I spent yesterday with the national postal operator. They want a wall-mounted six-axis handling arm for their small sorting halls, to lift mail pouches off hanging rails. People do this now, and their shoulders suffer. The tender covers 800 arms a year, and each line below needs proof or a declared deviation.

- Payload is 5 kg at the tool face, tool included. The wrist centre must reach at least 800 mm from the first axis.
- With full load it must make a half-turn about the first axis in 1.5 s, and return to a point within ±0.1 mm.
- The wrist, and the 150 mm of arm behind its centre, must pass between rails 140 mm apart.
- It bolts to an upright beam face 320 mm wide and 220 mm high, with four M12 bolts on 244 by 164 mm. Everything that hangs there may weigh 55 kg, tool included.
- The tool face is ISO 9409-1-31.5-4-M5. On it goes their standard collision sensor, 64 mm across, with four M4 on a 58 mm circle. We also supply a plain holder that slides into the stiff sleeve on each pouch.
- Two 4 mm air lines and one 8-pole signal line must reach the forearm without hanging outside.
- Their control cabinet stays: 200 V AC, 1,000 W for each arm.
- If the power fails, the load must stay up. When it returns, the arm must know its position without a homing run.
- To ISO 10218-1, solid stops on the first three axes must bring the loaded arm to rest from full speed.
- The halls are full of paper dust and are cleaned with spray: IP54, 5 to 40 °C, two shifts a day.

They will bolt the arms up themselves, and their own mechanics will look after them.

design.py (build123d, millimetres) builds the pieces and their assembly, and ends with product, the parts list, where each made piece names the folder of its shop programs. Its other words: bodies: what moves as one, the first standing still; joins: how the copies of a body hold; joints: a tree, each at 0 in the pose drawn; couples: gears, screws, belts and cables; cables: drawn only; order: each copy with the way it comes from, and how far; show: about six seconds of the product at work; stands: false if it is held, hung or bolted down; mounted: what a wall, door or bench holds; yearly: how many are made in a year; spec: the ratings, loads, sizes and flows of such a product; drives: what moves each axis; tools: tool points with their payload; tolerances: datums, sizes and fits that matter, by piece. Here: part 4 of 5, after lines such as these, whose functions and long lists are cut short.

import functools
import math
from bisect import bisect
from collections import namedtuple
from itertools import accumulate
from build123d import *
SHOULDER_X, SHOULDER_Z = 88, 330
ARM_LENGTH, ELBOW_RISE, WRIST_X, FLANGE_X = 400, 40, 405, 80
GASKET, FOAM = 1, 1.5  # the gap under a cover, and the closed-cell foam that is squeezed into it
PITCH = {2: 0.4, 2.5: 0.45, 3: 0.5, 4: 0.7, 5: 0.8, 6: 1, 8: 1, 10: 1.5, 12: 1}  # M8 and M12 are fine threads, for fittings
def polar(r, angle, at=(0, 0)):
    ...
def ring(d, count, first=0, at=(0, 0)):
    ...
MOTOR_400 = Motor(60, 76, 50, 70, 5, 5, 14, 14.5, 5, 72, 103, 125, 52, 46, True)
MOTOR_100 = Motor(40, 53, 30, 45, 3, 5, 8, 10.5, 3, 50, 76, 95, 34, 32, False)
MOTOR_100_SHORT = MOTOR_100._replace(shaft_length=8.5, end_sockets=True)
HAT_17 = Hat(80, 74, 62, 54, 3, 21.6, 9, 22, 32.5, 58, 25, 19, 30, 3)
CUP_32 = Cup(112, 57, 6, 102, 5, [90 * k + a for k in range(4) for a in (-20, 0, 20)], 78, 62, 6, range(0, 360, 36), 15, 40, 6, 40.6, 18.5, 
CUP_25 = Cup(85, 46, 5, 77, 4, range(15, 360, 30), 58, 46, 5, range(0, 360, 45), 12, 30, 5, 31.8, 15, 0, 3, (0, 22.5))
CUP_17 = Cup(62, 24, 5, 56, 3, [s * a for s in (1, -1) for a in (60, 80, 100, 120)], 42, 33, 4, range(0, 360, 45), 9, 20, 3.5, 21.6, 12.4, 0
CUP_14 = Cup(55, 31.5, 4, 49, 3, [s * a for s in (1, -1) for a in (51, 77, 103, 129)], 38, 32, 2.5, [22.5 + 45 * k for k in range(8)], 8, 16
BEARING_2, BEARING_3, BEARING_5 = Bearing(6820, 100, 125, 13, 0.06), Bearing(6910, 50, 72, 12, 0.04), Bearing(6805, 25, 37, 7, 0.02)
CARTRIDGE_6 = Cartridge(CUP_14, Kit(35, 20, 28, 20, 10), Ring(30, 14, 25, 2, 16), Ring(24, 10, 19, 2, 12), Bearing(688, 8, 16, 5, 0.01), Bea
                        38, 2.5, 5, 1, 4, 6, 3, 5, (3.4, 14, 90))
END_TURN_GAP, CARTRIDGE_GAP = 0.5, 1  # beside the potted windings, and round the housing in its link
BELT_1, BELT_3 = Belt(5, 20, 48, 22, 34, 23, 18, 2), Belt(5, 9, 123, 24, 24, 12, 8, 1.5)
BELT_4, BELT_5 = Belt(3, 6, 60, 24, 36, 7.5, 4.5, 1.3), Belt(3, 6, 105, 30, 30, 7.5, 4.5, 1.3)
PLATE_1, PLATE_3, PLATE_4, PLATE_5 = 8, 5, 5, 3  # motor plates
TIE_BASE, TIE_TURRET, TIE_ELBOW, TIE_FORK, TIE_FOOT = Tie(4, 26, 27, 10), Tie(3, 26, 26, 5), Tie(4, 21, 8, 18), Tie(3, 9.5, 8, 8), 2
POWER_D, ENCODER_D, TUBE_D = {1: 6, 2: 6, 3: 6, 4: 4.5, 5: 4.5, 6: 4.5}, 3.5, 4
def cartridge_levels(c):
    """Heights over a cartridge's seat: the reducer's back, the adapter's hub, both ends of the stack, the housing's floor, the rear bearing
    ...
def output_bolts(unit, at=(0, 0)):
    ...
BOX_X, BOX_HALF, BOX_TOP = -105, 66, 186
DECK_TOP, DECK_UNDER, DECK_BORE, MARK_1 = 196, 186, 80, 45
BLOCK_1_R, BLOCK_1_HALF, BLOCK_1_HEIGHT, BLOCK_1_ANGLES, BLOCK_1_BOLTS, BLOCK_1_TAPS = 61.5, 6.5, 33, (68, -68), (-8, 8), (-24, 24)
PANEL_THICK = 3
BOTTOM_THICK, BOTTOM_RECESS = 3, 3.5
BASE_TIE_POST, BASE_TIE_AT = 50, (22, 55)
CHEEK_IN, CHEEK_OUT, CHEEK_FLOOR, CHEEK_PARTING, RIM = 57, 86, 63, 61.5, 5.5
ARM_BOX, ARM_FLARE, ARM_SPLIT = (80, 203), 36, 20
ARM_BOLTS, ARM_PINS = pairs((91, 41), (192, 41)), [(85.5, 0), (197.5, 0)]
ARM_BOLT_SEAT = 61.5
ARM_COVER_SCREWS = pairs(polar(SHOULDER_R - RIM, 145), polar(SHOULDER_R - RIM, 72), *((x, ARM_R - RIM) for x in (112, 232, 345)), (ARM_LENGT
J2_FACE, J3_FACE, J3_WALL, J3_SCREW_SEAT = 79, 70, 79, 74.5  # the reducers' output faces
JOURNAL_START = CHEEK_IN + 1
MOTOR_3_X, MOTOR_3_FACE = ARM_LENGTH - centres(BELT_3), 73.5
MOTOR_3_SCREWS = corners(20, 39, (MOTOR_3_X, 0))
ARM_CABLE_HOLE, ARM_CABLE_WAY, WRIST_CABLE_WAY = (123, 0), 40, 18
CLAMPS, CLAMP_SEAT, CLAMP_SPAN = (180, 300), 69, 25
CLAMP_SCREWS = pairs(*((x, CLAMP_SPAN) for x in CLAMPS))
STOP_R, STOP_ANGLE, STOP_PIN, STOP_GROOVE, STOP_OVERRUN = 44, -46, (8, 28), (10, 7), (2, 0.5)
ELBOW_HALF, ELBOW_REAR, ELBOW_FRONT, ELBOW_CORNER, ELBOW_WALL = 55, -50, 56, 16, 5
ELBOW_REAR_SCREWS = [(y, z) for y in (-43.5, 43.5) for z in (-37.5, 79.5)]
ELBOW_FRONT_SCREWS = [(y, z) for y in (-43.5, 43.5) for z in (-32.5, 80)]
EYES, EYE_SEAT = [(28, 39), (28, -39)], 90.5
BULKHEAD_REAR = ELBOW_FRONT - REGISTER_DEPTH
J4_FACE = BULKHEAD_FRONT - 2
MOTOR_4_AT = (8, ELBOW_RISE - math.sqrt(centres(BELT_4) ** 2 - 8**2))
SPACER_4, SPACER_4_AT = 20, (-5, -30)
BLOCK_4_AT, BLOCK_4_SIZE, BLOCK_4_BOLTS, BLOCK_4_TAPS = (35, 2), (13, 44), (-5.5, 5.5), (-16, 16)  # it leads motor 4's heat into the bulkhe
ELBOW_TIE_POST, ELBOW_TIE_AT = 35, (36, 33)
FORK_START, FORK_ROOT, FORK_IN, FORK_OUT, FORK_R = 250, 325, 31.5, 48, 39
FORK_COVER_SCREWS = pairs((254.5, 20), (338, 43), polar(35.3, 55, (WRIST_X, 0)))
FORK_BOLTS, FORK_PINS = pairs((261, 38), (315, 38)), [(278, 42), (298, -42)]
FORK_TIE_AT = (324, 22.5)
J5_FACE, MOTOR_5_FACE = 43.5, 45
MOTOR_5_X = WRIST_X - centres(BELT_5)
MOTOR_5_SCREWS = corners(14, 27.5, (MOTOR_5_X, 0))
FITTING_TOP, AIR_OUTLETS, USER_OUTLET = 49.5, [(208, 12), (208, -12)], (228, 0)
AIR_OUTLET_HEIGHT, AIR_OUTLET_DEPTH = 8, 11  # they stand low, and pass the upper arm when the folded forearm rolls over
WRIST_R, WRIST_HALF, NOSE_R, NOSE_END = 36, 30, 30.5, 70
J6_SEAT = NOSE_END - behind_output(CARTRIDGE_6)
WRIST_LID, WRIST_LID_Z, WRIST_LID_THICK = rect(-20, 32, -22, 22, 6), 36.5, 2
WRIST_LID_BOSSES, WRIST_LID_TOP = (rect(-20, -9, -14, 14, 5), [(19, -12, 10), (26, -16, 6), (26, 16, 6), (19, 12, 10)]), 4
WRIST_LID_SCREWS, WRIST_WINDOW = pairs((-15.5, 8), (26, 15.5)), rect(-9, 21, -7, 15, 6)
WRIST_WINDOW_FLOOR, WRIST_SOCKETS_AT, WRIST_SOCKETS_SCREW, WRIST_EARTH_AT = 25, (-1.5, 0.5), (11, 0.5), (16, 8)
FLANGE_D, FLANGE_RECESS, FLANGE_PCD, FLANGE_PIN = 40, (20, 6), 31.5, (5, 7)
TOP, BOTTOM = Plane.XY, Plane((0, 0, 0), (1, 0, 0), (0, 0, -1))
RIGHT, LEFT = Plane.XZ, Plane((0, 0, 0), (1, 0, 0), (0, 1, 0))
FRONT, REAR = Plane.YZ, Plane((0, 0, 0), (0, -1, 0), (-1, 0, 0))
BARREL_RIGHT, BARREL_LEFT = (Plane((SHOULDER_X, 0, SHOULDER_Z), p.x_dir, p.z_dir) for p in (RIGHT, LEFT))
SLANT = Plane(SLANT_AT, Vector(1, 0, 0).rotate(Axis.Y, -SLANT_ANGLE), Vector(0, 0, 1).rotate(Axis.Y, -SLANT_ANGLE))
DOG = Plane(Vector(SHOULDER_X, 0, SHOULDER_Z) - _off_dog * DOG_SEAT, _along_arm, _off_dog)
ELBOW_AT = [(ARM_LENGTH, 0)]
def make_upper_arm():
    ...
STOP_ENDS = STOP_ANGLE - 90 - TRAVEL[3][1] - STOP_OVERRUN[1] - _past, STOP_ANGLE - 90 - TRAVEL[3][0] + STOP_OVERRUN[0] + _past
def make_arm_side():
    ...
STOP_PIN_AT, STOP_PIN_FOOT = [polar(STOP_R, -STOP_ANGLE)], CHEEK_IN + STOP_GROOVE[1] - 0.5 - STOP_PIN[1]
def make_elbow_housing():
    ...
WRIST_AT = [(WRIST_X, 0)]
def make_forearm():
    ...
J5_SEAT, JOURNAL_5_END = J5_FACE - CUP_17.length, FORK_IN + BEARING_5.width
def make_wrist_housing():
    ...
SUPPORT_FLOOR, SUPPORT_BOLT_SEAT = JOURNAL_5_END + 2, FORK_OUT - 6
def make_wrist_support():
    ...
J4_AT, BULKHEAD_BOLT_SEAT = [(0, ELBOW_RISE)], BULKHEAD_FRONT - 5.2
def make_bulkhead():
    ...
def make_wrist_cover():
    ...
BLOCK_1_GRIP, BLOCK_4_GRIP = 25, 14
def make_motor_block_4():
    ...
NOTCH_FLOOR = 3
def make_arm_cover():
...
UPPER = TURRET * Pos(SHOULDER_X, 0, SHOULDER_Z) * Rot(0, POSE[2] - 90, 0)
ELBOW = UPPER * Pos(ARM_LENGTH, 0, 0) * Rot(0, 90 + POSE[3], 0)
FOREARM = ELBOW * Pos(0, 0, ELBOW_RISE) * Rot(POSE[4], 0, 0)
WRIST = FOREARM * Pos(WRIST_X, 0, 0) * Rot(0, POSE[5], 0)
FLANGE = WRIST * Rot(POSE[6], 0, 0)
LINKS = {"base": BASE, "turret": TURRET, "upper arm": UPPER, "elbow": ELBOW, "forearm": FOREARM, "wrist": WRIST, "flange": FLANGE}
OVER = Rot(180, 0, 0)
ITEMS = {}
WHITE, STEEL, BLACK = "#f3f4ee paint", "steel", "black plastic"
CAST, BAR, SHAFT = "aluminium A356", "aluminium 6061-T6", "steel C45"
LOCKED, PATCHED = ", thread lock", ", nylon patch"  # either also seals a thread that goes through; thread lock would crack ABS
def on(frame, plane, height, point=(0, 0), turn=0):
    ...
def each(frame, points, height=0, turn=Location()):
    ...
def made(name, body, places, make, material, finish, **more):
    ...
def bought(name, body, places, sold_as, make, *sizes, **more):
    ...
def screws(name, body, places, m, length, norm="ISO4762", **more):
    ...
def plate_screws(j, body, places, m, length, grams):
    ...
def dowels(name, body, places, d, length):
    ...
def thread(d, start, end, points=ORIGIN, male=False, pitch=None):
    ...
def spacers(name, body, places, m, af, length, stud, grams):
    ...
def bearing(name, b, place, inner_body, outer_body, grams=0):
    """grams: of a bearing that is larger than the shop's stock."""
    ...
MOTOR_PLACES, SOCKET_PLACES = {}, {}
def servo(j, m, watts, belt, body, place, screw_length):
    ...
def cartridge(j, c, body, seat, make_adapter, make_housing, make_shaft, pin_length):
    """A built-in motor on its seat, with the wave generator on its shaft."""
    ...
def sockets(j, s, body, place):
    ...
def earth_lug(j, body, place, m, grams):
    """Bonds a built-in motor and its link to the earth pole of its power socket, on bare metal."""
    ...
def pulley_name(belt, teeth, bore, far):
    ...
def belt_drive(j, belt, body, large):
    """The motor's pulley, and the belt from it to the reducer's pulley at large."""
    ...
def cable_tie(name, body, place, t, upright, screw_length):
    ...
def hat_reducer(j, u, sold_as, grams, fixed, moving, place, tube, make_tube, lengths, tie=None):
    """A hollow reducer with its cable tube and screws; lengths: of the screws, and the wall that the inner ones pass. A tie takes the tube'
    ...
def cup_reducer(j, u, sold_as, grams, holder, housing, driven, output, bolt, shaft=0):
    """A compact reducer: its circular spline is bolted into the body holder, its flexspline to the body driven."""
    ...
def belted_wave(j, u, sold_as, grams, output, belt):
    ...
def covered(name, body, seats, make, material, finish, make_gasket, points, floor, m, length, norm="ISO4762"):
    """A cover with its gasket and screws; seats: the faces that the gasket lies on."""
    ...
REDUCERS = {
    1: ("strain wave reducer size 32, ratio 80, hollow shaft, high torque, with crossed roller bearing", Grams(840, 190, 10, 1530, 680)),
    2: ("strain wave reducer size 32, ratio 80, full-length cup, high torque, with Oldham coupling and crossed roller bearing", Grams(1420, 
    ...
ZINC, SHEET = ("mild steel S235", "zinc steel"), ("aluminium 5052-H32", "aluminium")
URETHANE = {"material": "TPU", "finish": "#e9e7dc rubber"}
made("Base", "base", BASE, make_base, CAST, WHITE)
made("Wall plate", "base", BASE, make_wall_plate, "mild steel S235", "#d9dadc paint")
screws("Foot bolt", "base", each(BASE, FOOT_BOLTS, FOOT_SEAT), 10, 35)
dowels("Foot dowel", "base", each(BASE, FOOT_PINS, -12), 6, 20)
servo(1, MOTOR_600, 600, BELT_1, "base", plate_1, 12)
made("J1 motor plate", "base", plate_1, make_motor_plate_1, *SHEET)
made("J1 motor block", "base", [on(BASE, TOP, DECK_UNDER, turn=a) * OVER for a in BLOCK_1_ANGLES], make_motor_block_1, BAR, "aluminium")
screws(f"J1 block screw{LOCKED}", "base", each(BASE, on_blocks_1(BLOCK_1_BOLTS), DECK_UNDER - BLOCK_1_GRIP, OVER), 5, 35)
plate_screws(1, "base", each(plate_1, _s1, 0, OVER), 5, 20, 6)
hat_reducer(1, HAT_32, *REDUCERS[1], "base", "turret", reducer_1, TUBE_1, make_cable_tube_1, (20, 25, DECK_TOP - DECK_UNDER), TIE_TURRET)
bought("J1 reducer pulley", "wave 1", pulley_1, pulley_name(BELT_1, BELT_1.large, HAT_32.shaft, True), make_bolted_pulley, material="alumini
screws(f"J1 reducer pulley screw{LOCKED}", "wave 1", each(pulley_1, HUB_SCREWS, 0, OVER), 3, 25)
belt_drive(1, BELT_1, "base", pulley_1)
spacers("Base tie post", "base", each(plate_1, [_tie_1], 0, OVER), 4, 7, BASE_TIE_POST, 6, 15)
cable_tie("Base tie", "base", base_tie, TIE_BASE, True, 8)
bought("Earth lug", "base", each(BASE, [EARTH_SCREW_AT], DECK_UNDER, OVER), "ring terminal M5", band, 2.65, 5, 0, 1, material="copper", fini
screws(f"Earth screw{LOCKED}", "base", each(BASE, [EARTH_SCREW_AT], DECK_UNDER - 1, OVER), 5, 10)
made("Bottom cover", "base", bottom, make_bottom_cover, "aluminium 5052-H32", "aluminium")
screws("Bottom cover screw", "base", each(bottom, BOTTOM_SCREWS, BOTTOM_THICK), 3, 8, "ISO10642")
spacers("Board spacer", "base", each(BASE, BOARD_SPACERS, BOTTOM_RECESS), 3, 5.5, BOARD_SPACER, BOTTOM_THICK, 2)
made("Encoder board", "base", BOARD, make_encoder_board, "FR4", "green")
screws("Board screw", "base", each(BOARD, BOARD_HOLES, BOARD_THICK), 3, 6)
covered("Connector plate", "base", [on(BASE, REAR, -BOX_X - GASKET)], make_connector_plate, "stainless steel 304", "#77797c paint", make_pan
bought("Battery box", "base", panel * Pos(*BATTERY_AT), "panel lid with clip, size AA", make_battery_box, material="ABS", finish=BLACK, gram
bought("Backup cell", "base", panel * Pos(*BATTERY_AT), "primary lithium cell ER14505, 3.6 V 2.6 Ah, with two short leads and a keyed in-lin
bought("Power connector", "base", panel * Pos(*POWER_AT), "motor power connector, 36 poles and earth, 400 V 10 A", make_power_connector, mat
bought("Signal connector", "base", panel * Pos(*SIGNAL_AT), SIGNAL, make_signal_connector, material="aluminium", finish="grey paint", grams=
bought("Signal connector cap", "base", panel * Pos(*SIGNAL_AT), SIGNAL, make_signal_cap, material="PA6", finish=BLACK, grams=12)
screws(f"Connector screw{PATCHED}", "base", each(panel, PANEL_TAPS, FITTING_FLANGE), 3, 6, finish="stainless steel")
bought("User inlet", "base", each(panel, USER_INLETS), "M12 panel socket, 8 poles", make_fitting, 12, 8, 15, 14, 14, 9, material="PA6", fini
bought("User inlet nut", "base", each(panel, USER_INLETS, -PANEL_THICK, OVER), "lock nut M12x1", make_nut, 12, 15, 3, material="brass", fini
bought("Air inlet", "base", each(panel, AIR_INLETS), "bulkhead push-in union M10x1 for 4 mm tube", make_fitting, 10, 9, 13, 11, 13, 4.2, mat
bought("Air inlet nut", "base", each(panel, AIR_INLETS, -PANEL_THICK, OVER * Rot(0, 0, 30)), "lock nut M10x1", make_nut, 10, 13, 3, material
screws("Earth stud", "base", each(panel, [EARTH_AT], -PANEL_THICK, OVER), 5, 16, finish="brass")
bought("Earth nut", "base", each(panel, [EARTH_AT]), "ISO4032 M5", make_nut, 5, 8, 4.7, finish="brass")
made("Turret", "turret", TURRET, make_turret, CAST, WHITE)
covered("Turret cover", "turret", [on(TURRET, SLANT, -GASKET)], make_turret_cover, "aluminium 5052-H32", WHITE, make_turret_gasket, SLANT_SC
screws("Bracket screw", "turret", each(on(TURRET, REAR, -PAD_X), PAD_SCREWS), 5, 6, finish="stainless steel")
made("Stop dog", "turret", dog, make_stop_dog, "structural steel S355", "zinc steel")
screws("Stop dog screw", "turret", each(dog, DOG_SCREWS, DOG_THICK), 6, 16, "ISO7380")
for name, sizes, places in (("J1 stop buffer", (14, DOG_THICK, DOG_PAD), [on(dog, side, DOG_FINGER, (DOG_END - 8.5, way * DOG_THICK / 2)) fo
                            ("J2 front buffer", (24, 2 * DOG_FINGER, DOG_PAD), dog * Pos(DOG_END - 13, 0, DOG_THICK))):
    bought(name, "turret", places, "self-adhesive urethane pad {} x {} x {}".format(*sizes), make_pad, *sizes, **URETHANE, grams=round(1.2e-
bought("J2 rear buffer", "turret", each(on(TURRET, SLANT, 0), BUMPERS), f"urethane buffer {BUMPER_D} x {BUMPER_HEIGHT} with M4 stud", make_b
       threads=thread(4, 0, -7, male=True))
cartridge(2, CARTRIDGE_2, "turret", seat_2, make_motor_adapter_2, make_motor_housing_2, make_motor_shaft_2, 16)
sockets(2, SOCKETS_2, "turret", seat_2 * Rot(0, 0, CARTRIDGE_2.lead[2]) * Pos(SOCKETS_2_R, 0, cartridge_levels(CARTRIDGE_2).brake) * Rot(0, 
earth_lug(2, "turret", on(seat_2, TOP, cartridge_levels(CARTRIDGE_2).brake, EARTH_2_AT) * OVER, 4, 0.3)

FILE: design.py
cup_reducer(2, CUP_32, *REDUCERS[2], "turret", on(TURRET, BARREL_RIGHT, J2_FACE), "upper arm", on(UPPER, RIGHT, J2_FACE), 70)
screws("J2 output screw", "upper arm", each(on(UPPER, RIGHT, CHEEK_OUT), output_bolts(CUP_32)), 6, 20)
bearing("J2 support", BEARING_2, on(UPPER, LEFT, JOURNAL_START), "turret", "upper arm", 310)

# ---------------------------------------------------------------- upper arm and axis 3
made("Upper arm", "upper arm", UPPER, make_upper_arm, CAST, WHITE)
made("Upper arm side", "upper arm", UPPER, make_arm_side, CAST, WHITE)
dowels("Upper arm dowel", "upper arm", each(on(UPPER, LEFT, ARM_SPLIT - 9), ARM_PINS), 5, 16)
screws("Upper arm bolt", "upper arm", each(on(UPPER, LEFT, ARM_BOLT_SEAT), ARM_BOLTS), 6, 55)
covered("Arm cover", "upper arm", [on(UPPER, side, CHEEK_OUT) for side in (RIGHT, LEFT)], make_arm_cover, "ABS", "#f3f4ee plastic", make_arm_gasket, ARM_COVER_SCREWS, NOTCH_FLOOR, 4, 10)
bought("Cable clamp", "upper arm", [on(UPPER, LEFT, CLAMP_SEAT, (x, 0)) for x in CLAMPS], "flat cable clamp 34 x 11", make_cable_clamp, material="PA6", finish=BLACK, grams=5)
screws("Cable clamp screw", "upper arm", each(on(UPPER, LEFT, CLAMP_SEAT + 4), CLAMP_SCREWS), 4, 10)
bought("Upper arm grommet", "upper arm", on(UPPER, LEFT, CHEEK_FLOOR, ARM_CABLE_HOLE), f"open grommet for a {ARM_CABLE_WAY} mm hole", make_grommet, ARM_CABLE_WAY, CHEEK_FLOOR - CHEEK_IN, ARM_CABLE_WAY - 6,
       material="rubber EPDM", finish="black rubber", grams=6)
bought("J3 stop buffer", "upper arm", each(on(UPPER, RIGHT, -CHEEK_IN - STOP_GROOVE[1]), [polar(STOP_R, a, ELBOW_AT[0]) for a in STOP_ENDS]), "urethane plug {} x {}, 75 Shore D".format(*STOP_GROOVE),
       make_buffer, STOP_GROOVE[0] - 0.1, STOP_GROOVE[1], **URETHANE, grams=0.7)

plate_3, output_3 = on(UPPER, RIGHT, MOTOR_3_FACE, (MOTOR_3_X, 0)), on(UPPER, RIGHT, J3_FACE, ELBOW_AT[0])
servo(3, MOTOR_400, 400, BELT_3, "upper arm", plate_3, 10)
made("J3 motor plate", "upper arm", plate_3, make_motor_plate_3, *ZINC)
plate_screws(3, "upper arm", each(on(UPPER, RIGHT, MOTOR_3_FACE + PLATE_3), MOTOR_3_SCREWS), 5, 14, 4)
cup_reducer(3, CUP_25, *REDUCERS[3], "elbow", on(ELBOW, RIGHT, J3_FACE), "upper arm", output_3, 50, MOTOR_400.shaft)
belted_wave(3, CUP_25, *REDUCERS[3], output_3, BELT_3)
screws("J3 output screw", "upper arm", each(output_3, output_bolts(CUP_25), J3_SCREW_SEAT - J3_FACE), 5, 16)
bearing("J3 support", BEARING_3, on(UPPER, LEFT, JOURNAL_START, ELBOW_AT[0]), "elbow", "upper arm", 130)

# ---------------------------------------------------------------- elbow and axis 4
made("Elbow housing", "elbow", ELBOW, make_elbow_housing, CAST, WHITE)
bought("J3 stop pin", "elbow", each(on(ELBOW, LEFT, STOP_PIN_FOOT), STOP_PIN_AT), f"hardened dowel pin ISO 8734, {STOP_PIN[0]} x {STOP_PIN[1]}", make_dowel, *STOP_PIN, material=STEEL, finish=STEEL, grams=11)
made("Bulkhead", "elbow", ELBOW, make_bulkhead, BAR, WHITE)
screws("Bulkhead bolt", "elbow", each(on(ELBOW, FRONT, BULKHEAD_BOLT_SEAT), ELBOW_FRONT_SCREWS), 5, 16)
covered("Elbow cover", "elbow", [on(ELBOW, REAR, -ELBOW_REAR)], make_elbow_cover, "ABS", "#f3f4ee plastic", make_elbow_gasket, ELBOW_REAR_SCREWS, NOTCH_FLOOR, 4, 10)
bought(f"Eyebolt{LOCKED}", "elbow", each(ELBOW, EYES, EYE_SEAT), "eyebolt M6", make_eyebolt, material=STEEL, finish="brass", grams=24, threads=thread(6, 0, -10, male=True))

plate_4, reducer_4 = on(ELBOW, FRONT, BULKHEAD_REAR - SPACER_4 - PLATE_4, MOTOR_4_AT), on(ELBOW, FRONT, J4_FACE, J4_AT[0])
servo(4, MOTOR_100, 100, BELT_4, "elbow", plate_4 * Rot(0, 0, -90), 10)
made("J4 motor plate", "elbow", plate_4, make_motor_plate_4, *SHEET)
block_4 = on(ELBOW, FRONT, BULKHEAD_REAR, BLOCK_4_AT, 90) * OVER
made("J4 motor block", "elbow", block_4, make_motor_block_4, BAR, "aluminium")
screws("J4 block screw", "elbow", each(block_4, [(x, 0) for x in BLOCK_4_BOLTS], BLOCK_4_GRIP), 4, 20)
spacers("J4 spacer", "elbow", each(on(ELBOW, FRONT, BULKHEAD_REAR), [SPACER_4_AT], 0, OVER), 4, 7, SPACER_4, 6, 6)
plate_screws(4, "elbow", each(plate_4, _s4, 0, OVER), 4, 12, 2.3)
hat_reducer(4, HAT_17, *REDUCERS[4], "elbow", "forearm", reducer_4, TUBE_4, make_cable_tube_4, (20, 20, J4_FACE - BULKHEAD_REAR))
pulley_4, flat_4, hub_4 = reducer_4 * Pos(0, 0, -HAT_17.stub), HAT_17.shaft / 2 - HOLLOW_FLAT, BELT_4.face + PULLEY_HUB / 2
bought("J4 reducer pulley", "wave 4", pulley_4, pulley_name(BELT_4, BELT_4.large, f"{HAT_17.shaft} with two flats", True), make_hub_pulley, material="aluminium", finish="aluminium", grams=18,
       threads=[{"male": False, "d": 3, "pitch": PITCH[3], "from": [*polar(flat_4, a), hub_4], "to": [*polar(PULLEY_HUB_R, a), hub_4]} for a in HOLLOW_FLAT_ANGLES])
screws(f"J4 pulley set screw{LOCKED}", "wave 4", [on(pulley_4 * Rot(0, 0, a), FRONT, flat_4 + 6, (0, hub_4)) for a in HOLLOW_FLAT_ANGLES], 3, 6, "ISO4026")
belt_drive(4, BELT_4, "elbow", pulley_4)
spacers("Elbow tie post", "elbow", each(on(ELBOW, FRONT, BULKHEAD_REAR), [ELBOW_TIE_AT], 0, OVER), 4, 7, ELBOW_TIE_POST, 6, 10)
cable_tie("Elbow tie", "elbow", on(ELBOW, FRONT, BULKHEAD_REAR - ELBOW_TIE_POST, ELBOW_TIE_AT) * OVER * Rot(0, 0, 90), TIE_ELBOW, False, 8)

# ---------------------------------------------------------------- forearm and axis 5
made("Forearm", "forearm", FOREARM, make_forearm, CAST, WHITE)
made("Wrist support", "forearm", FOREARM, make_wrist_support, BAR, WHITE)
dowels("Wrist support dowel", "forearm", each(on(FOREARM, LEFT, FORK_IN - 7), FORK_PINS), 4, 12)
screws("Wrist support bolt", "forearm", each(on(FOREARM, LEFT, SUPPORT_BOLT_SEAT), FORK_BOLTS), 5, 20)
cable_tie("Fork tie", "forearm", on(FOREARM, LEFT, SUPPORT_FLOOR, FORK_TIE_AT), TIE_FORK, False, 6)
covered("Fork cover", "forearm", [on(FOREARM, side, FORK_OUT) for side in (RIGHT, LEFT)], make_fork_cover, "ABS", "#f3f4ee plastic", make_fork_gasket, FORK_COVER_SCREWS, NOTCH_FLOOR, 3, 10)
bought("Air outlet", "forearm", each(FOREARM, AIR_OUTLETS, FITTING_TOP), "bulkhead push-in union M8x1 for 4 mm tube", make_fitting, 8, AIR_OUTLET_DEPTH, 11, 11, AIR_OUTLET_HEIGHT, 4.2,
       material="PBT-GF30", finish=BLACK, grams=6, threads=thread(8, 0, -AIR_OUTLET_DEPTH, male=True))
bought("User outlet", "forearm", each(FOREARM, [USER_OUTLET], FITTING_TOP), "M12 panel socket, 8 poles, nickel plated", make_fitting, 12, 7, 15, 13, 9, 9, material="brass", finish="chrome", grams=14, threads=thread(12, 0, -7, male=True))

plate_5, output_5 = on(FOREARM, RIGHT, MOTOR_5_FACE, (MOTOR_5_X, 0)), on(FOREARM, RIGHT, J5_FACE, WRIST_AT[0])
servo(5, MOTOR_100_SHORT, 100, BELT_5, "forearm", plate_5, 8)
made("J5 motor plate", "forearm", plate_5, make_motor_plate_5, *ZINC)
plate_screws(5, "forearm", each(on(FOREARM, RIGHT, MOTOR_5_FACE + PLATE_5), MOTOR_5_SCREWS), 3, 10, 1)
cup_reducer(5, CUP_17, *REDUCERS[5], "wrist", on(WRIST, RIGHT, J5_FACE), "forearm", output_5, 25, MOTOR_100.shaft)
belted_wave(5, CUP_17, *REDUCERS[5], output_5, BELT_5)
screws("J5 output screw", "forearm", each(output_5, output_bolts(CUP_17), FORK_OUT - J5_FACE), 4, 12, "ISO10642")
bearing("J5 support", BEARING_5, on(FOREARM, LEFT, FORK_IN, WRIST_AT[0]), "wrist", "forearm")

# ---------------------------------------------------------------- wrist, axis 6 and tool
made("Wrist housing", "wrist", WRIST, make_wrist_housing, CAST, WHITE)
covered("Wrist cover", "wrist", [on(WRIST, TOP, WRIST_LID_Z - GASKET)], make_wrist_cover, BAR, WHITE, make_wrist_gasket, WRIST_LID_SCREWS, WRIST_LID_TOP, 3, 10, "ISO7380")
bought("Wrist cable insert", "wrist", on(WRIST, LEFT, JOURNAL_5_END), f"split two-hole cable insert for an {WRIST_CABLE_WAY} mm hole", make_insert, WRIST_CABLE_WAY + 0.5, (POWER_D[6], ENCODER_D),
       material="rubber EPDM", finish="black rubber", grams=2)
output_6 = on(FLANGE, FRONT, NOSE_END)
cartridge(6, CARTRIDGE_6, "wrist", on(WRIST, FRONT, J6_SEAT), make_motor_adapter_6, make_motor_housing_6, make_motor_shaft_6, 12)
sockets(6, SOCKETS_6, "wrist", on(WRIST, TOP, WRIST_WINDOW_FLOOR, WRIST_SOCKETS_AT))
earth_lug(6, "wrist", on(WRIST, TOP, WRIST_WINDOW_FLOOR, WRIST_EARTH_AT), 3, 0.2)
cup_reducer(6, CUP_14, *REDUCERS[6], "wrist", on(WRIST, FRONT, NOSE_END), "flange", output_6, 40)
made("Tool flange", "flange", output_6, make_tool_flange, "stainless steel 303", "stainless steel")
screws("J6 output screw", "flange", each(output_6, output_bolts(CUP_14), FLANGE_SCREW_SEAT), CUP_14.out_screw, 12)

tool = on(FLANGE, FRONT, FLANGE_X)
SENSOR = "collision sensor 64 mm"
made("Tool disc", "flange", tool, make_tool_disc, BAR, "black paint")
dowels("Tool dowel", "flange", each(tool, FLANGE_PIN_AT, -FLANGE_PIN[1]), FLANGE_PIN[0], 20)
screws("Tool disc screw", "flange", each(tool, FLANGE_TAPS, DISC_SCREW_SEAT), 5, 16)
bought("Collision sensor", "flange", tool * Pos(0, 0, DISC_THICK), SENSOR, make_sensor_body, material="aluminium", finish="#8d887c paint", grams=318)
bought("Collision sensor switch", "flange", tool * Pos(0, 0, DISC_THICK), SENSOR, make_sensor_switch, material="PBT-GF30", finish=BLACK, grams=12)
bought("Collision sensor nose", "flange", tool * Pos(0, 0, DISC_THICK), SENSOR, make_sensor_nose, material="aluminium", finish="black paint", grams=70, threads=thread(4, SENSOR_LENGTH, SENSOR_LENGTH - 11, HOLDER_SCREWS))
screws("Collision sensor screw", "flange", each(tool, SENSOR_SCREWS, DISC_THICK + SENSOR_SEAT), 4, 50)
made("Work holder", "flange", FLANGE * Pos(FLANGE_X + DISC_THICK + SENSOR_LENGTH, 0, 0), make_work_holder, BAR, "aluminium")
dowels("Work holder dowel", "flange", each(tool, HOLDER_PINS, DISC_THICK + SENSOR_LENGTH - HOLDER_PIN[1] / 2), *HOLDER_PIN)
screws(f"Work holder screw{LOCKED}", "flange", each(tool, HOLDER_SCREWS, DISC_THICK + SENSOR_LENGTH + HOLDER_BAR), 4, 30)


def placed(name):
    shape = ITEMS[name].shape()
    return [place * shape for place in ITEMS[name].places]


# ================================================================ cables
BEND = 3.6  # diameters
HARNESS = ["air 1", "air 2", "user", "power 5", "encoder 5", "power 6", "encoder 6", "power 4", "encoder 3", "power 2", "encoder 4", "encoder 2", "power 3"]
ROUND_LANES = dict(zip(HARNESS, [*ring(2, 3, 30), (0, 0), *ring(2, 3, 90), *ring(2 * math.sqrt(3), 6)]))
FLAT_LANES = {name: k - 5 for k, name in enumerate(["power 3", "encoder 3", "power 4", "air 1", "encoder 5", "power 5", "user", "air 2", "encoder 6", "power 6", "encoder 4"])}
ENCODER_PLUGS = {1: (15, 1), 2: (15, 15), 3: (15, -13), 4: (-15, 15), 5: (-15, 1), 6: (-15, -13)}
SIGNAL_PLUG, BATTERY_PLUG = (0, 31), (-15, -29)
LOOP_Y, CLAMP_Y = CHEEK_OUT - 1, CLAMP_SEAT + 7.5
WIDE_LANE, NARROW_LANE = 5.4, 4.4  # between the lines' middles, in base and in elbow
# From the turret's tie the harness hangs down axis 1, and runs in a slack loop round the rear of the base to its other tie: half a metre, free to twist and swing.
_tie = (BASE_TIE_AT[0] - TIE_BASE.across, BASE_TIE_AT[1])
BASE_LOOP, BASE_LOOP_BEND = [(0, 0, 200), (0, 0, 50), (0, -64, 50), (0, -64, 122), (-46, -42, 122), (-46, 26, 122), (*_tie, 122), (*_tie, 72)], 29
# Slack in the cell's leads, the signal cable and the earth wire lets the battery lid and the connector plate stand off while they are connected.
CELL_LOOP, SIGNAL_LOOP, EARTH_LOOP = [(-80, -46, 50), (-80, -46, 84), (-62, -46, 84)], [(-68, -30, 86)], [(-68, 5, 142), (-58, 5, 165)]
# From the fork's tie, motor 6's two lines go once round axis 5, like a clock spring, to the insert that grips them in the wrist's journal: (x, y, z, bend) from that axis.
FORK_LOOP = [[(-40, 50.5, -23.5, 20), (24.5, 50.5, -24.5, 24), (24.5, 50.5, 24.5, 24), (-35, 53, 24.5, 14), (-35, 53.5, -14, 14), (-12, 53.5, -14, 14)],
             [(-40, 46.3, -23.5, 20), (24.5, 45, -24.5, 24), (24.5, 45, 24.5, 24), (-28, 46, 24.5, 14), (-28, 49.5, -17, 11), (-8, 49.5, -17, 11)]]


def cable(d, finish, *corners):
    """A cable that runs straight between corners (body, x, y, z), and rounds each; a fifth number is that bend's radius."""
    spots = [(LINKS[corner[0]] * Pos(*corner[1:4])).position for corner in corners]
    legs = [(b - a).normalized() for a, b in zip(spots, spots[1:])]
    through = [(corners[0][0], spots[0], legs[0])]
    for corner, spot, before, after in zip(corners[1:], spots[1:], legs, legs[1:]):
        reach = max((*corner, BEND * d)[4] * math.tan(math.radians(before.get_angle(after)) / 2), 1)
        through += [(corner[0], spot - before * reach, before), (corner[0], spot + after * reach, after)]
    through.append((corners[-1][0], spots[-1], legs[-1]))
    through = [b for a, b in zip([None, *through], through) if not a or (b[1] - a[1]).length > 0.5]
    return {"d": d, "finish": finish, "through": [[body, [round(c, 2) for c in p], [round(c, 4) for c in v]] for body, p, v in through]}


def base_loop(offset):
    """The corners of one lane of the loop in the base, from below its tie to axis 1; all lanes bend about the same centres."""
    spots, corners = [Vector(p) for p in BASE_LOOP], []
    legs = [(b - a).normalized() for a, b in zip(spots, spots[1:])]
    for spot, before, after in zip(spots[1:], legs, legs[1:]):
        angle, inward = before.get_angle(after), before.cross(after).cross(before).normalized()
        corners.append(("base", *(spot + offset - before * (offset.dot(inward) * math.tan(math.radians(angle) / 2))), BASE_LOOP_BEND - offset.dot(inward)))
        offset = offset.rotate(Axis((0, 0, 0), before.cross(after)), angle)
    return [("base", *(spots[-1] + offset - Vector(0, 0, 22))), *corners[::-1]]


def round_axis_2(r, angle, y, *bend):
    x, z = polar(r, angle, (SHOULDER_X, SHOULDER_Z))
    return "turret", x, y, z, *bend


def harness(name):
    """The corners of a line's lane: round the base and through tube 1; past motor 2 and in a loop to the upper arm; through the clamps into the elbow; in a loop through tube 4."""
    (u, v), k = ROUND_LANES[name], FLAT_LANES.get(name, 0)
    side, layer, angle, lane = -2.5 * k, 2.2 * (-1) ** k, 268 + 7 * k, NARROW_LANE
    under = [round_axis_2(51, angle - 24, 24)] * (k > -2)
    fan = [*under, round_axis_2(40.5 + 6.5 * (k > -2), angle, 32), *[round_axis_2(40.5, angle, 45.5)] * (k > -2), round_axis_2(40.5, angle, LOOP_Y + 3)]
    return [[*base_loop(Vector(v, u) * WIDE_LANE), ("turret", WIDE_LANE * v, WIDE_LANE * u, 268 - 3.6 * v)],
            [*fan, ("upper arm", 10 + 0.55 * side, LOOP_Y + layer, -32 + 1.2 * side), ("upper arm", 70, LOOP_Y + layer, side - 5)],
            [*(("upper arm", x, y + layer, side + 2.5) for x, y in ((CLAMPS[0] - 25, CLAMP_Y), (CLAMPS[1] + 25, CLAMP_Y), (ARM_LENGTH - 45, LOOP_Y), (ARM_LENGTH + layer, LOOP_Y))),
             ("elbow", -lane * u, 38.5 + lane * v, lane * v)],
            [("elbow", -lane * u, 37 + lane * v, 68 + lane * v), ("elbow", ELBOW_REAR - 4, lane * u, ELBOW_RISE - lane * v), ("forearm", 150, lane * u, -lane * v)]]


def along(name, sections):
    return [corner for section in harness(name)[:sections] for corner in section]


def behind(at, depth, run):
    """From the back of what the connector plate carries, straight into the base."""
    return [("base", BOX_X - PANEL_THICK + depth + x, -at[0], at[1]) for x in (0, run)]


def from_board(plug, rise):
    return [("base", BOARD_AT[0] + plug[0], plug[1], BOTTOM_RECESS + BOARD_SPACER + BOARD_THICK + z) for z in (0, rise)]


def seen(body, place, *p):
    """A point of a placed piece, as a corner in its link."""
    return body, *(LINKS[body].inverse() * place * Pos(*p[:3])).position, *p[3:]


def into_motor(j, kind, run):
    """Straight into a motor's socket: 0 for power and brake, 1 for the encoder."""
    if j in SOCKET_PLACES:
        s, body, place = SOCKET_PLACES[j]
        return [seen(body, place, (kind - 0.5) * s.size * (-1 if j == 2 else 1), out, s.height) for out in (s.size / 2 + run, 0)]
    m, body, place = MOTOR_PLACES[j]
    _, mouth, facing = motor_sockets(m)[kind]
    return [seen(body, place, *(mouth + facing * out)) for out in (run, 0)]


def last_leg(j, kind):
    """From the harness to motor j."""
    if j == 1:
        return into_motor(1, kind, 45 - 30 * kind)
    if j == 2:
        (body, x, y, z), end = into_motor(2, kind, 28 - 9 * kind)
        return [*[round_axis_2(50, 222, 30)] * kind, (body, x, 33 + 5 * kind, z, 18.2 - 6 * kind), (body, x, y, z, 18.2 - 6 * kind), end]
    if j == 3:
        (body, x, _, z), end = into_motor(3, kind, 0)
        return [(body, x, LOOP_Y - 2, z), end]
    if j == 4:
        return [("elbow", -6.5, 36.5, 43) if kind == 0 else ("elbow", -14, 38, 40), *into_motor(4, kind, 17)]
    if j == 5:
        (body, x, _, z), end = into_motor(5, kind, 0)
        (rx, rz), r = ((267, 23), (264, -16))[kind], (13.6, 10.7)[kind]
        return [(body, 235, 9, 0.9 * rz), (body, rx, 9, rz), (body, rx, 53, rz, r), (body, x, 53, z, r), end]
    loop, (x, y), r, z = FORK_LOOP[kind], INSERT_BORES[kind], (13.6, 10.6)[kind], -FORK_TIE_AT[1]
    (_, sx, _, sz), end = into_motor(6, kind, 0)
    rise = [(235, 0, z), (272, -4.2 * kind, z), (286 + 4 * kind, loop[0][1], z)]
    return [*(("forearm", *p) for p in rise), *(("forearm", WRIST_X + dx, *rest) for dx, *rest in loop), ("wrist", x, loop[-1][1], -y, r), ("wrist", x, 23.2, -y, r), ("wrist", sx, 14.5, sz, r), end]


def from_inlet(at, depth):
    start, corner = behind(at, depth, 19)
    return [start, corner, ("base", -78, 20 - 0.3 * at[0], 95), ("base", -55, 40 - 0.2 * at[0], 52)]

def cell_lead(pole):
    """From the backup cell to the board, in a slack loop: the lid comes out with the cell and its plug."""
    loop = [("base", x + 1.5 * pole, y + 3 * pole, z) for x, y, z in CELL_LOOP]
    return [*behind((BATTERY_AT[0], BATTERY_AT[1] + pole * 23), CELL_DEPTH + CELL_D / 2, 12), *loop, *reversed(from_board((BATTERY_PLUG[0] + 1.25 * pole, BATTERY_PLUG[1]), 20))]


def own_leads(j):
    """From a cartridge's windings, brake, encoder and earth lug to its sockets."""
    c, body, seat = MOTOR_PLACES[j]
    z, way = cartridge_levels(c), polar(*c.lead[1:])
    if j == 2:
        runs = [[seen(body, seat, *way, z.floor + END_TURN_GAP), seen(body, seat, *way, z.brake)], [seen(body, seat, *polar(c.brake.d / 2 + 1, c.lead[2] + 4), level) for level in (z.brake + 6, z.brake)],
                [seen(body, seat, *polar(r, c.lead[2]), z.encoder - up) for r, up in ((10, 0), (10, 7), (SOCKETS_2_R, 7), (SOCKETS_2_R, 1.5))]]
        lug, pole = polar(4.2, c.lead[2] + 90, EARTH_2_AT), polar(SOCKETS_2.size / 2, c.lead[2] - 90, polar(SOCKETS_2_R - SOCKETS_2.size / 2, c.lead[2]))
        earth = [seen(body, seat, *p, z.brake - up) for p, up in ((lug, EARTH_LUG_THICK), (lug, SOCKETS_2.height), (pole, SOCKETS_2.height))]
    else:
        runs = [[(body, J6_SEAT + z.floor + END_TURN_GAP, *way), (body, -7.5, *way, 6.2), (body, -7.5, 0, WRIST_WINDOW_FLOOR)], [(body, -5, 3, height) for height in (c.brake.d / 2 - 0.5, WRIST_WINDOW_FLOOR)],
                [(body, -17.5, -3, c.encoder.d / 2 - 0.5), (body, -17.5, -3, 20), (body, -3, -2, 20), (body, -3, -2, WRIST_WINDOW_FLOOR)]]
        lug, pole = polar(3.2, 210, WRIST_EARTH_AT), polar(SOCKETS_6.size, 0, WRIST_SOCKETS_AT)
        earth = [(body, *p, WRIST_WINDOW_FLOOR + up) for p, up in ((lug, EARTH_LUG_THICK), (lug, SOCKETS_6.size), (pole, SOCKETS_6.size))]
    return [cable(d, f"{colour} rubber", *run) for d, colour, run in zip((5 if j == 2 else 2, 1.2, 1.2, 1.5), ("orange", "black", "green", "yellow"), [*runs, earth])]


SECTIONS = {1: 0, 2: 1, 3: 2, 4: 3, 5: 4, 6: 4}
POWER_POLES = {j: (POWER_AT[0] + x, POWER_AT[1] + y) for j, (x, y) in enumerate(((x, y) for y in (-14, 0, 14) for x in (-6, 6)), 1)}
CABLES = [
    *(cable(POWER_D[j], "orange rubber", *behind(POWER_POLES[j], 14, 30), *(along(f"power {j}", n) if n else []), *last_leg(j, 0)) for j, n in SECTIONS.items()),
    *(cable(ENCODER_D, "green rubber", *from_board(ENCODER_PLUGS[j], 26), *(along(f"encoder {j}", n) if n else []), *last_leg(j, 1)) for j, n in SECTIONS.items()),
    *(cable(TUBE_D, "blue plastic", *from_inlet(inlet, 9), *along(f"air {k + 1}", 4), ("forearm", *outlet, 12), ("forearm", *outlet, FITTING_TOP - AIR_OUTLET_DEPTH)) for k, (inlet, outlet) in enumerate(zip(AIR_INLETS, AIR_OUTLETS))),
    cable(4, "grey rubber", *from_inlet(USER_INLETS[0], 8), *along("user", 4), ("forearm", *USER_OUTLET, 10), ("forearm", *USER_OUTLET, FITTING_TOP - 7)),
    cable(4, "grey rubber", *behind(USER_INLETS[1], 8, 22), *reversed(behind((USER_INLETS[1][0], SIGNAL_AT[1]), 14, 16))),
    cable(7, "grey rubber", *behind((-SIGNAL_PLUG[1], SIGNAL_AT[1]), 14, 26), *(("base", *p) for p in SIGNAL_LOOP), *reversed(from_board(SIGNAL_PLUG, 32))),
    *(cable(1.5, colour, *cell_lead(pole)) for colour, pole in (("red rubber", 1), ("black rubber", -1))),
    cable(3, "yellow rubber", *behind((POWER_AT[0], POWER_AT[1] + 19), 14, 14), ("base", -80, -EARTH_AT[0], 95), *reversed(behind((EARTH_AT[0] + 3, EARTH_AT[1]), PANEL_THICK + 5, 20))),
    cable(3, "yellow rubber", *behind((EARTH_AT[0], EARTH_AT[1] + 3), PANEL_THICK + 5, 30), *(("base", *p) for p in EARTH_LOOP), ("base", *polar(BLOCK_1_R + 4.5, 209), 165), ("base", *polar(BLOCK_1_R + 4.5, 209), DECK_UNDER - 1)),
    *own_leads(2), *own_leads(6),
]


if __name__ == "__main__":
    assembly = Compound(children=[
        *placed("Base"),  # Base
        *placed("Wall plate"),  # Wall plate
        *placed("Foot bolt"),  # Foot bolt
        *placed("Foot dowel"),  # Foot dowel
        *placed("J1 motor stator"),  # J1 motor stator
        *placed("J1 motor rotor"),  # J1 motor rotor
        *placed("J1 brake"),  # J1 brake
        *placed("J1 encoder"),  # J1 encoder
        *placed("J1 motor screw"),  # J1 motor screw
        *placed("J1 motor plate"),  # J1 motor plate
        *placed("J1 motor block"),  # J1 motor block
        *placed("J1 block screw, thread lock"),  # J1 block screw, thread lock
        *placed("J1 plate screw"),  # J1 plate screw
        *placed("J1 circular spline"),  # J1 circular spline
        *placed("J1 output bearing"),  # J1 output bearing
        *placed("J1 output seal"),  # J1 output seal
        *placed("J1 flexspline"),  # J1 flexspline
        *placed("J1 wave generator"),  # J1 wave generator
        *placed("J1 O-ring"),  # J1 O-ring
        *placed("J1 spline screw"),  # J1 spline screw
        *placed("J1 output screw"),  # J1 output screw
        *placed("J1 cable tube"),  # J1 cable tube
        *placed("J1 tube screw"),  # J1 tube screw
        *placed("Turret tie"),  # Turret tie
        *placed("Turret tie screw"),  # Turret tie screw
        *placed("J1 reducer pulley"),  # J1 reducer pulley
        *placed("J1 reducer pulley screw, thread lock"),  # J1 reducer pulley screw, thread lock
        *placed("J1 motor pulley"),  # J1 motor pulley
        *placed("J1 motor pulley screw, thread lock"),  # J1 motor pulley screw, thread lock
        *placed("J1 belt"),  # J1 belt
        *placed("Base tie post"),  # Base tie post
        *placed("Base tie"),  # Base tie
        *placed("Base tie screw"),  # Base tie screw
        *placed("Earth lug"),  # Earth lug
        *placed("Earth screw, thread lock"),  # Earth screw, thread lock
        *placed("Bottom cover"),  # Bottom cover
        *placed("Bottom cover screw"),  # Bottom cover screw
        *placed("Board spacer"),  # Board spacer
        *placed("Encoder board"),  # Encoder board
        *placed("Board screw"),  # Board screw
        *placed("Connector plate gasket"),  # Connector plate gasket
        *placed("Connector plate"),  # Connector plate
        *placed("Connector plate screw"),  # Connector plate screw
        *placed("Battery box"),  # Battery box
        *placed("Backup cell"),  # Backup cell
        *placed("Power connector"),  # Power connector
        *placed("Signal connector"),  # Signal connector
        *placed("Signal connector cap"),  # Signal connector cap
        *placed("Connector screw, nylon patch"),  # Connector screw, nylon patch
        *placed("User inlet"),  # User inlet
        *placed("User inlet nut"),  # User inlet nut
        *placed("Air inlet"),  # Air inlet
        *placed("Air inlet nut"),  # Air inlet nut
        *placed("Earth stud"),  # Earth stud
        *placed("Earth nut"),  # Earth nut
        *placed("Turret"),  # Turret
        *placed("Turret cover gasket"),  # Turret cover gasket
        *placed("Turret cover"),  # Turret cover
        *placed("Turret cover screw"),  # Turret cover screw
        *placed("Bracket screw"),  # Bracket screw
        *placed("Stop dog"),  # Stop dog
        *placed("Stop dog screw"),  # Stop dog screw
        *placed("J1 stop buffer"),  # J1 stop buffer
        *placed("J2 front buffer"),  # J2 front buffer
        *placed("J2 rear buffer"),  # J2 rear buffer
        *placed("J2 motor housing"),  # J2 motor housing
        *placed("J2 motor adapter"),  # J2 motor adapter
        *placed("J2 motor shaft"),  # J2 motor shaft
        *placed("J2 motor pin"),  # J2 motor pin
        *placed("J2 motor stator"),  # J2 motor stator
        *placed("J2 motor rotor"),  # J2 motor rotor
        *placed("J2 front bearing inner ring"),  # J2 front bearing inner ring
        *placed("J2 front bearing outer ring"),  # J2 front bearing outer ring
        *placed("J2 rear bearing inner ring"),  # J2 rear bearing inner ring
        *placed("J2 rear bearing outer ring"),  # J2 rear bearing outer ring
        *placed("J2 rotor shim"),  # J2 rotor shim
        *placed("J2 motor seal"),  # J2 motor seal
        *placed("J2 brake"),  # J2 brake
        *placed("J2 brake disc"),  # J2 brake disc
        *placed("J2 encoder"),  # J2 encoder
        *placed("J2 encoder disc"),  # J2 encoder disc
        *placed("J2 brake screw"),  # J2 brake screw
        *placed("J2 encoder screw"),  # J2 encoder screw
        *placed("J2 wave generator"),  # J2 wave generator
        *placed("J2 wave generator screw, thread lock"),  # J2 wave generator screw, thread lock
        *placed("J2 back O-ring"),  # J2 back O-ring
        *placed("J2 sockets"),  # J2 sockets
        *placed("J2 sockets screw"),  # J2 sockets screw
        *placed("J2 earth lug"),  # J2 earth lug
        *placed("J2 earth screw, thread lock"),  # J2 earth screw, thread lock
        *placed("J2 circular spline"),  # J2 circular spline
        *placed("J2 output bearing"),  # J2 output bearing
        *placed("J2 output seal"),  # J2 output seal
        *placed("J2 flexspline"),  # J2 flexspline
        *placed("J2 spline screw"),  # J2 spline screw
        *placed("J2 O-ring"),  # J2 O-ring
        *placed("J2 output screw"),  # J2 output screw
        *placed("J2 support bearing inner ring"),  # J2 support bearing inner ring
        *placed("J2 support bearing outer ring"),  # J2 support bearing outer ring
        *placed("Upper arm"),  # Upper arm
        *placed("Upper arm side"),  # Upper arm side
        *placed("Upper arm dowel"),  # Upper arm dowel
        *placed("Upper arm bolt"),  # Upper arm bolt
        *placed("Arm cover gasket"),  # Arm cover gasket
        *placed("Arm cover"),  # Arm cover
        *placed("Arm cover screw, nylon patch"),  # Arm cover screw, nylon patch
        *placed("Cable clamp"),  # Cable clamp
        *placed("Cable clamp screw"),  # Cable clamp screw
        *placed("Upper arm grommet"),  # Upper arm grommet
        *placed("J3 stop buffer"),  # J3 stop buffer
        *placed("J3 motor stator"),  # J3 motor stator
        *placed("J3 motor rotor"),  # J3 motor rotor
        *placed("J3 brake"),  # J3 brake
        *placed("J3 encoder"),  # J3 encoder
        *placed("J3 motor screw"),  # J3 motor screw
        *placed("J3 motor plate"),  # J3 motor plate
        *placed("J3 plate screw"),  # J3 plate screw
        *placed("J3 circular spline"),  # J3 circular spline
        *placed("J3 output bearing"),  # J3 output bearing
        *placed("J3 output seal"),  # J3 output seal
        *placed("J3 flexspline"),  # J3 flexspline
        *placed("J3 spline screw"),  # J3 spline screw
        *placed("J3 O-ring"),  # J3 O-ring
        *placed("J3 wave generator"),  # J3 wave generator
        *placed("J3 reducer pulley"),  # J3 reducer pulley
        *placed("J3 reducer pulley screw, thread lock"),  # J3 reducer pulley screw, thread lock
        *placed("J3 motor pulley"),  # J3 motor pulley
        *placed("J3 motor pulley screw, thread lock"),  # J3 motor pulley screw, thread lock
        *placed("J3 belt"),  # J3 belt
        *placed("J3 output screw"),  # J3 output screw
        *placed("J3 support bearing inner ring"),  # J3 support bearing inner ring
        *placed("J3 support bearing outer ring"),  # J3 support bearing outer ring
        *placed("Elbow housing"),  # Elbow housing
        *placed("J3 stop pin"),  # J3 stop pin
        *placed("Bulkhead"),  # Bulkhead
        *placed("Bulkhead bolt"),  # Bulkhead bolt
        *placed("Elbow cover gasket"),  # Elbow cover gasket
        *placed("Elbow cover"),  # Elbow cover
        *placed("Elbow cover screw, nylon patch"),  # Elbow cover screw, nylon patch
        *placed("Eyebolt, thread lock"),  # Eyebolt, thread lock
        *placed("J4 motor stator"),  # J4 motor stator
        *placed("J4 motor rotor"),  # J4 motor rotor
        *placed("J4 brake"),  # J4 brake
        *placed("J4 encoder"),  # J4 encoder
        *placed("J4 motor screw"),  # J4 motor screw
        *placed("J4 motor plate"),  # J4 motor plate
        *placed("J4 motor block"),  # J4 motor block
        *placed("J4 block screw"),  # J4 block screw
        *placed("J4 spacer"),  # J4 spacer
        *placed("J4 plate screw"),  # J4 plate screw
        *placed("J4 circular spline"),  # J4 circular spline
        *placed("J4 output bearing"),  # J4 output bearing
        *placed("J4 output seal"),  # J4 output seal
        *placed("J4 flexspline"),  # J4 flexspline
        *placed("J4 wave generator"),  # J4 wave generator
        *placed("J4 O-ring"),  # J4 O-ring
        *placed("J4 spline screw"),  # J4 spline screw
        *placed("J4 output screw"),  # J4 output screw
        *placed("J4 cable tube"),  # J4 cable tube
        *placed("J4 tube screw"),  # J4 tube screw
        *placed("J4 reducer pulley"),  # J4 reducer pulley
        *placed("J4 pulley set screw, thread lock"),  # J4 pulley set screw, thread lock
        *placed("J4 motor pulley"),  # J4 motor pulley
        *placed("J4 motor pulley screw, thread lock"),  # J4 motor pulley screw, thread lock
        *placed("J4 belt"),  # J4 belt
        *placed("Elbow tie post"),  # Elbow tie post
        *placed("Elbow tie"),  # Elbow tie
        *placed("Elbow tie screw"),  # Elbow tie screw
        *placed("Forearm"),  # Forearm
        *placed("Wrist support"),  # Wrist support
        *placed("Wrist support dowel"),  # Wrist support dowel
        *placed("Wrist support bolt"),  # Wrist support bolt
        *placed("Fork tie"),  # Fork tie
        *placed("Fork tie screw"),  # Fork tie screw
        *placed("Fork cover gasket"),  # Fork cover gasket
        *placed("Fork cover"),  # Fork cover
        *placed("Fork cover screw, nylon patch"),  # Fork cover screw, nylon patch
        *placed("Air outlet"),  # Air outlet
        *placed("User outlet"),  # User outlet
        *placed("J5 motor stator"),  # J5 motor stator
        *placed("J5 motor rotor"),  # J5 motor rotor
        *placed("J5 brake"),  # J5 brake
        *placed("J5 encoder"),  # J5 encoder
        *placed("J5 motor screw"),  # J5 motor screw
        *placed("J5 motor plate"),  # J5 motor plate
        *placed("J5 plate screw"),  # J5 plate screw
        *placed("J5 circular spline"),  # J5 circular spline
        *placed("J5 output bearing"),  # J5 output bearing
        *placed("J5 output seal"),  # J5 output seal
        *placed("J5 flexspline"),  # J5 flexspline
        *placed("J5 spline screw"),  # J5 spline screw
        *placed("J5 O-ring"),  # J5 O-ring
        *placed("J5 wave generator"),  # J5 wave generator
        *placed("J5 reducer pulley"),  # J5 reducer pulley
        *placed("J5 reducer pulley screw, thread lock"),  # J5 reducer pulley screw, thread lock
        *placed("J5 motor pulley"),  # J5 motor pulley
        *placed("J5 motor pulley screw, thread lock"),  # J5 motor pulley screw, thread lock
        *placed("J5 belt"),  # J5 belt
        *placed("J5 output screw"),  # J5 output screw
        *placed("J5 support bearing inner ring"),  # J5 support bearing inner ring
        *placed("J5 support bearing outer ring"),  # J5 support bearing outer ring
        *placed("Wrist housing"),  # Wrist housing
        *placed("Wrist cover gasket"),  # Wrist cover gasket
        *placed("Wrist cover"),  # Wrist cover
        *placed("Wrist cover screw"),  # Wrist cover screw
        *placed("Wrist cable insert"),  # Wrist cable insert
        *placed("J6 motor housing"),  # J6 motor housing
        *placed("J6 motor adapter"),  # J6 motor adapter
        *placed("J6 motor shaft"),  # J6 motor shaft
        *placed("J6 motor pin"),  # J6 motor pin
        *placed("J6 motor stator"),  # J6 motor stator
        *placed("J6 motor rotor"),  # J6 motor rotor
        *placed("J6 front bearing inner ring"),  # J6 front bearing inner ring
        *placed("J6 front bearing outer ring"),  # J6 front bearing outer ring
        *placed("J6 rear bearing inner ring"),  # J6 rear bearing inner ring
        *placed("J6 rear bearing outer ring"),  # J6 rear bearing outer ring
        *placed("J6 rotor shim"),  # J6 rotor shim
        *placed("J6 motor seal"),  # J6 motor seal
        *placed("J6 brake"),  # J6 brake
        *placed("J6 brake disc"),  # J6 brake disc
        *placed("J6 encoder"),  # J6 encoder
        *placed("J6 encoder disc"),  # J6 encoder disc
        *placed("J6 brake screw"),  # J6 brake screw
        *placed("J6 encoder screw"),  # J6 encoder screw
        *placed("J6 wave generator"),  # J6 wave generator
        *placed("J6 wave generator screw, thread lock"),  # J6 wave generator screw, thread lock
        *placed("J6 back O-ring"),  # J6 back O-ring
        *placed("J6 sockets"),  # J6 sockets
        *placed("J6 sockets screw"),  # J6 sockets screw
        *placed("J6 earth lug"),  # J6 earth lug
        *placed("J6 earth screw, thread lock"),  # J6 earth screw, thread lock
        *placed("J6 circular spline"),  # J6 circular spline
        *placed("J6 output bearing"),  # J6 output bearing
        *placed("J6 output seal"),  # J6 output seal
        *placed("J6 flexspline"),  # J6 flexspline
        *placed("J6 spline screw"),  # J6 spline screw
        *placed("Tool flange"),  # Tool flange
        *placed("J6 output screw"),  # J6 output screw
        *placed("Tool disc"),  # Tool disc
        *placed("Tool dowel"),  # Tool dowel
        *placed("Tool disc screw"),  # Tool disc screw
        *placed("Collision sensor"),  # Collision sensor
        *placed("Collision sensor switch"),  # Collision sensor switch
        *placed("Collision sensor nose"),  # Collision sensor nose
        *placed("Collision sensor screw"),  # Collision sensor screw
        *placed("Work holder"),  # Work holder
        *placed("Work holder dowel"),  # Work holder dowel
        *placed("Work holder screw, thread lock"),  # Work holder screw, thread lock
    ])


FULL_NAMES = {name.split(",")[0]: name for name in ITEMS}


def copies(*names):
    """The copies of pieces, which may be named without their locking."""
    full = [FULL_NAMES.get(name, name) for name in names]
    return [f"{name}-{k + 1}" for name in full for k in range(len(ITEMS[name].places))]


def point(frame, *p):
    return [round(v, 3) for v in (frame * Pos(*p)).position]


def way(frame, *v):
    return [round(c, 6) for c in ((frame * Pos(*v)).position - frame.position).normalized()]


def put(names, frame=None, side=None, travel=40, **more):
    """One step: these pieces, or a group, come in from that side of a link."""
    names = [names] if isinstance(names, str) else names
    step = {"put": [c for name in names for c in (copies(name) if name in FULL_NAMES else [name])], **more}
    return {**step, "from": way(frame, *side.z_dir), "travel": travel} if frame else step


def round_corner(names, *moves):
    """One step of several moves (link, side, length), from the pieces' place outward."""
    return {"put": names, "path": [[round(length * c, 3) for c in way(frame, *side.z_dir)] for frame, side, length in moves]}


def group(name, *steps):
    return {"group": name, "steps": list(steps)}


def motor_parts(j):
    return [f"J{j} motor stator", f"J{j} motor rotor", f"J{j} brake", f"J{j} encoder"]


def reducer_parts(j, wave=True):
    return [f"J{j} circular spline", f"J{j} output bearing", f"J{j} output seal", f"J{j} flexspline"] + [f"J{j} wave generator"] * wave


def bearing_rings(name):
    return [f"{name} bearing inner ring", f"{name} bearing outer ring"]


def belted_motor(j, frame, front, back):
    return group(f"motor {j}", put(f"J{j} motor plate"), put(motor_parts(j), frame, back), put(f"J{j} motor screw", frame, back), put(f"J{j} motor pulley", frame, front), put(f"J{j} motor pulley screw", frame, front))


def built_in_motor(j, frame, front, back, *last):
    """A cartridge, built and run in on a bench."""
    name = f"J{j}"
    return group(f"motor {j}",
                 put(f"{name} motor adapter"), put(bearing_rings(f"{name} front"), frame, back, 20), put(f"{name} motor pin", frame, front, 25),
                 group(f"shaft {j}", put(f"{name} motor shaft"), put(f"{name} motor rotor", frame, back, 90), put(bearing_rings(f"{name} rear"), frame, back, 60)), put(f"@shaft {j}", frame, back, 50),
                 group(f"stator {j}", put(f"{name} motor housing"), put(f"{name} motor stator", frame, front, 60)), put(f"@stator {j}", frame, back, 100),
                 put(f"{name} rotor shim", frame, back, 50), put([f"{name} brake", f"{name} brake disc"], frame, back, 50), put(f"{name} brake screw", frame, back),
                 put([f"{name} encoder", f"{name} encoder disc"], frame, back, 25), put(f"{name} encoder screw", frame, back),
                 put(f"{name} motor seal", frame, front), put(f"{name} wave generator", frame, front), put(f"{name} wave generator screw", frame, front), *last)


def open_reducer(j, frame, front, back):
    """A cup unit with its back O-ring, onto its cartridge."""
    return (group(f"reducer {j}", put(reducer_parts(j, False)), put(f"J{j} back O-ring", frame, back, 10)), put(f"@reducer {j}", frame, front, 70), put(f"J{j} spline screw", frame, front, 90))


def hollow_reducer(j, frame, front, back, *more):
    return group(f"reducer {j}", put(reducer_parts(j)), put(f"J{j} O-ring", frame, back, 60), put(f"J{j} reducer pulley", frame, back), put(f"J{j} cable tube", frame, front, 110), put(f"J{j} tube screw", frame, front), *more)


def closed(name, frame, *sides):
    steps, per = [], len(copies(f"{name} screw")) // len(sides)
    for k, side in enumerate(sides):
        steps += [put(f"{name} gasket-{k + 1}", frame, side), put(f"{name}-{k + 1}", frame, side), put(copies(f"{name} screw")[k * per : (k + 1) * per], frame, side)]
    return steps


def outer_belt(j, frame, side, travel):
    """The motor goes in, its plate slid toward the reducer. The belt slips over its pulley, the reducer's pulley into the belt; then the plate is drawn back and screwed down."""
    return (put(f"@motor {j}", frame, side, travel), put(f"J{j} belt", frame, side), put(f"J{j} reducer pulley", frame, side), put(f"J{j} reducer pulley screw", frame, side), put(f"J{j} plate screw", frame, side))


def inner_belt(j, frame, side, travel):
    """The belt slips over the reducer's pulley, and the motor's pulley into the belt; then the plate is drawn back and screwed down."""
    return put(f"J{j} belt", frame, side, travel), put(f"@motor {j}", frame, side, travel), put(f"J{j} plate screw", frame, side, travel)


def earthed(j, frame, side):
    return put(f"J{j} earth lug", frame, side, 25), put(f"J{j} earth screw", frame, side, 25)


def tied(name, frame, side, travel=40):
    return put(f"{name} tie", frame, side, travel), put(f"{name} tie screw", frame, side, travel)


ORDER = [
    put("Base"),
    group("turret",
          put("Turret"),
          hollow_reducer(1, BASE, TOP, BOTTOM, put("J1 reducer pulley screw", BASE, BOTTOM), *tied("Turret", BASE, TOP)), put("@reducer 1", BASE, BOTTOM, 80), put("J1 output screw", BASE, BOTTOM),
          built_in_motor(2, TURRET, RIGHT, LEFT, put("J2 sockets", TURRET, LEFT), put("J2 sockets screw", TURRET, LEFT), *earthed(2, TURRET, LEFT)), put("@motor 2", TURRET, RIGHT, 160),
          *open_reducer(2, TURRET, RIGHT, LEFT), put("J2 O-ring", TURRET, RIGHT),
          group("dog", put("Stop dog"), put("J1 stop buffer-1", TURRET, RIGHT, 10), put("J1 stop buffer-2", TURRET, LEFT, 10), put("J2 front buffer", TURRET, DOG, 10)),
          put("@dog", TURRET, DOG, 25), put("Stop dog screw", TURRET, DOG, 25), put("J2 rear buffer", TURRET, SLANT, 15), put("Bracket screw", TURRET, REAR, 20)),
    put("@turret", BASE, TOP, 90), put("J1 spline screw", BASE, BOTTOM, 230), put("Earth lug", BASE, BOTTOM, 230), put("Earth screw", BASE, BOTTOM, 230),
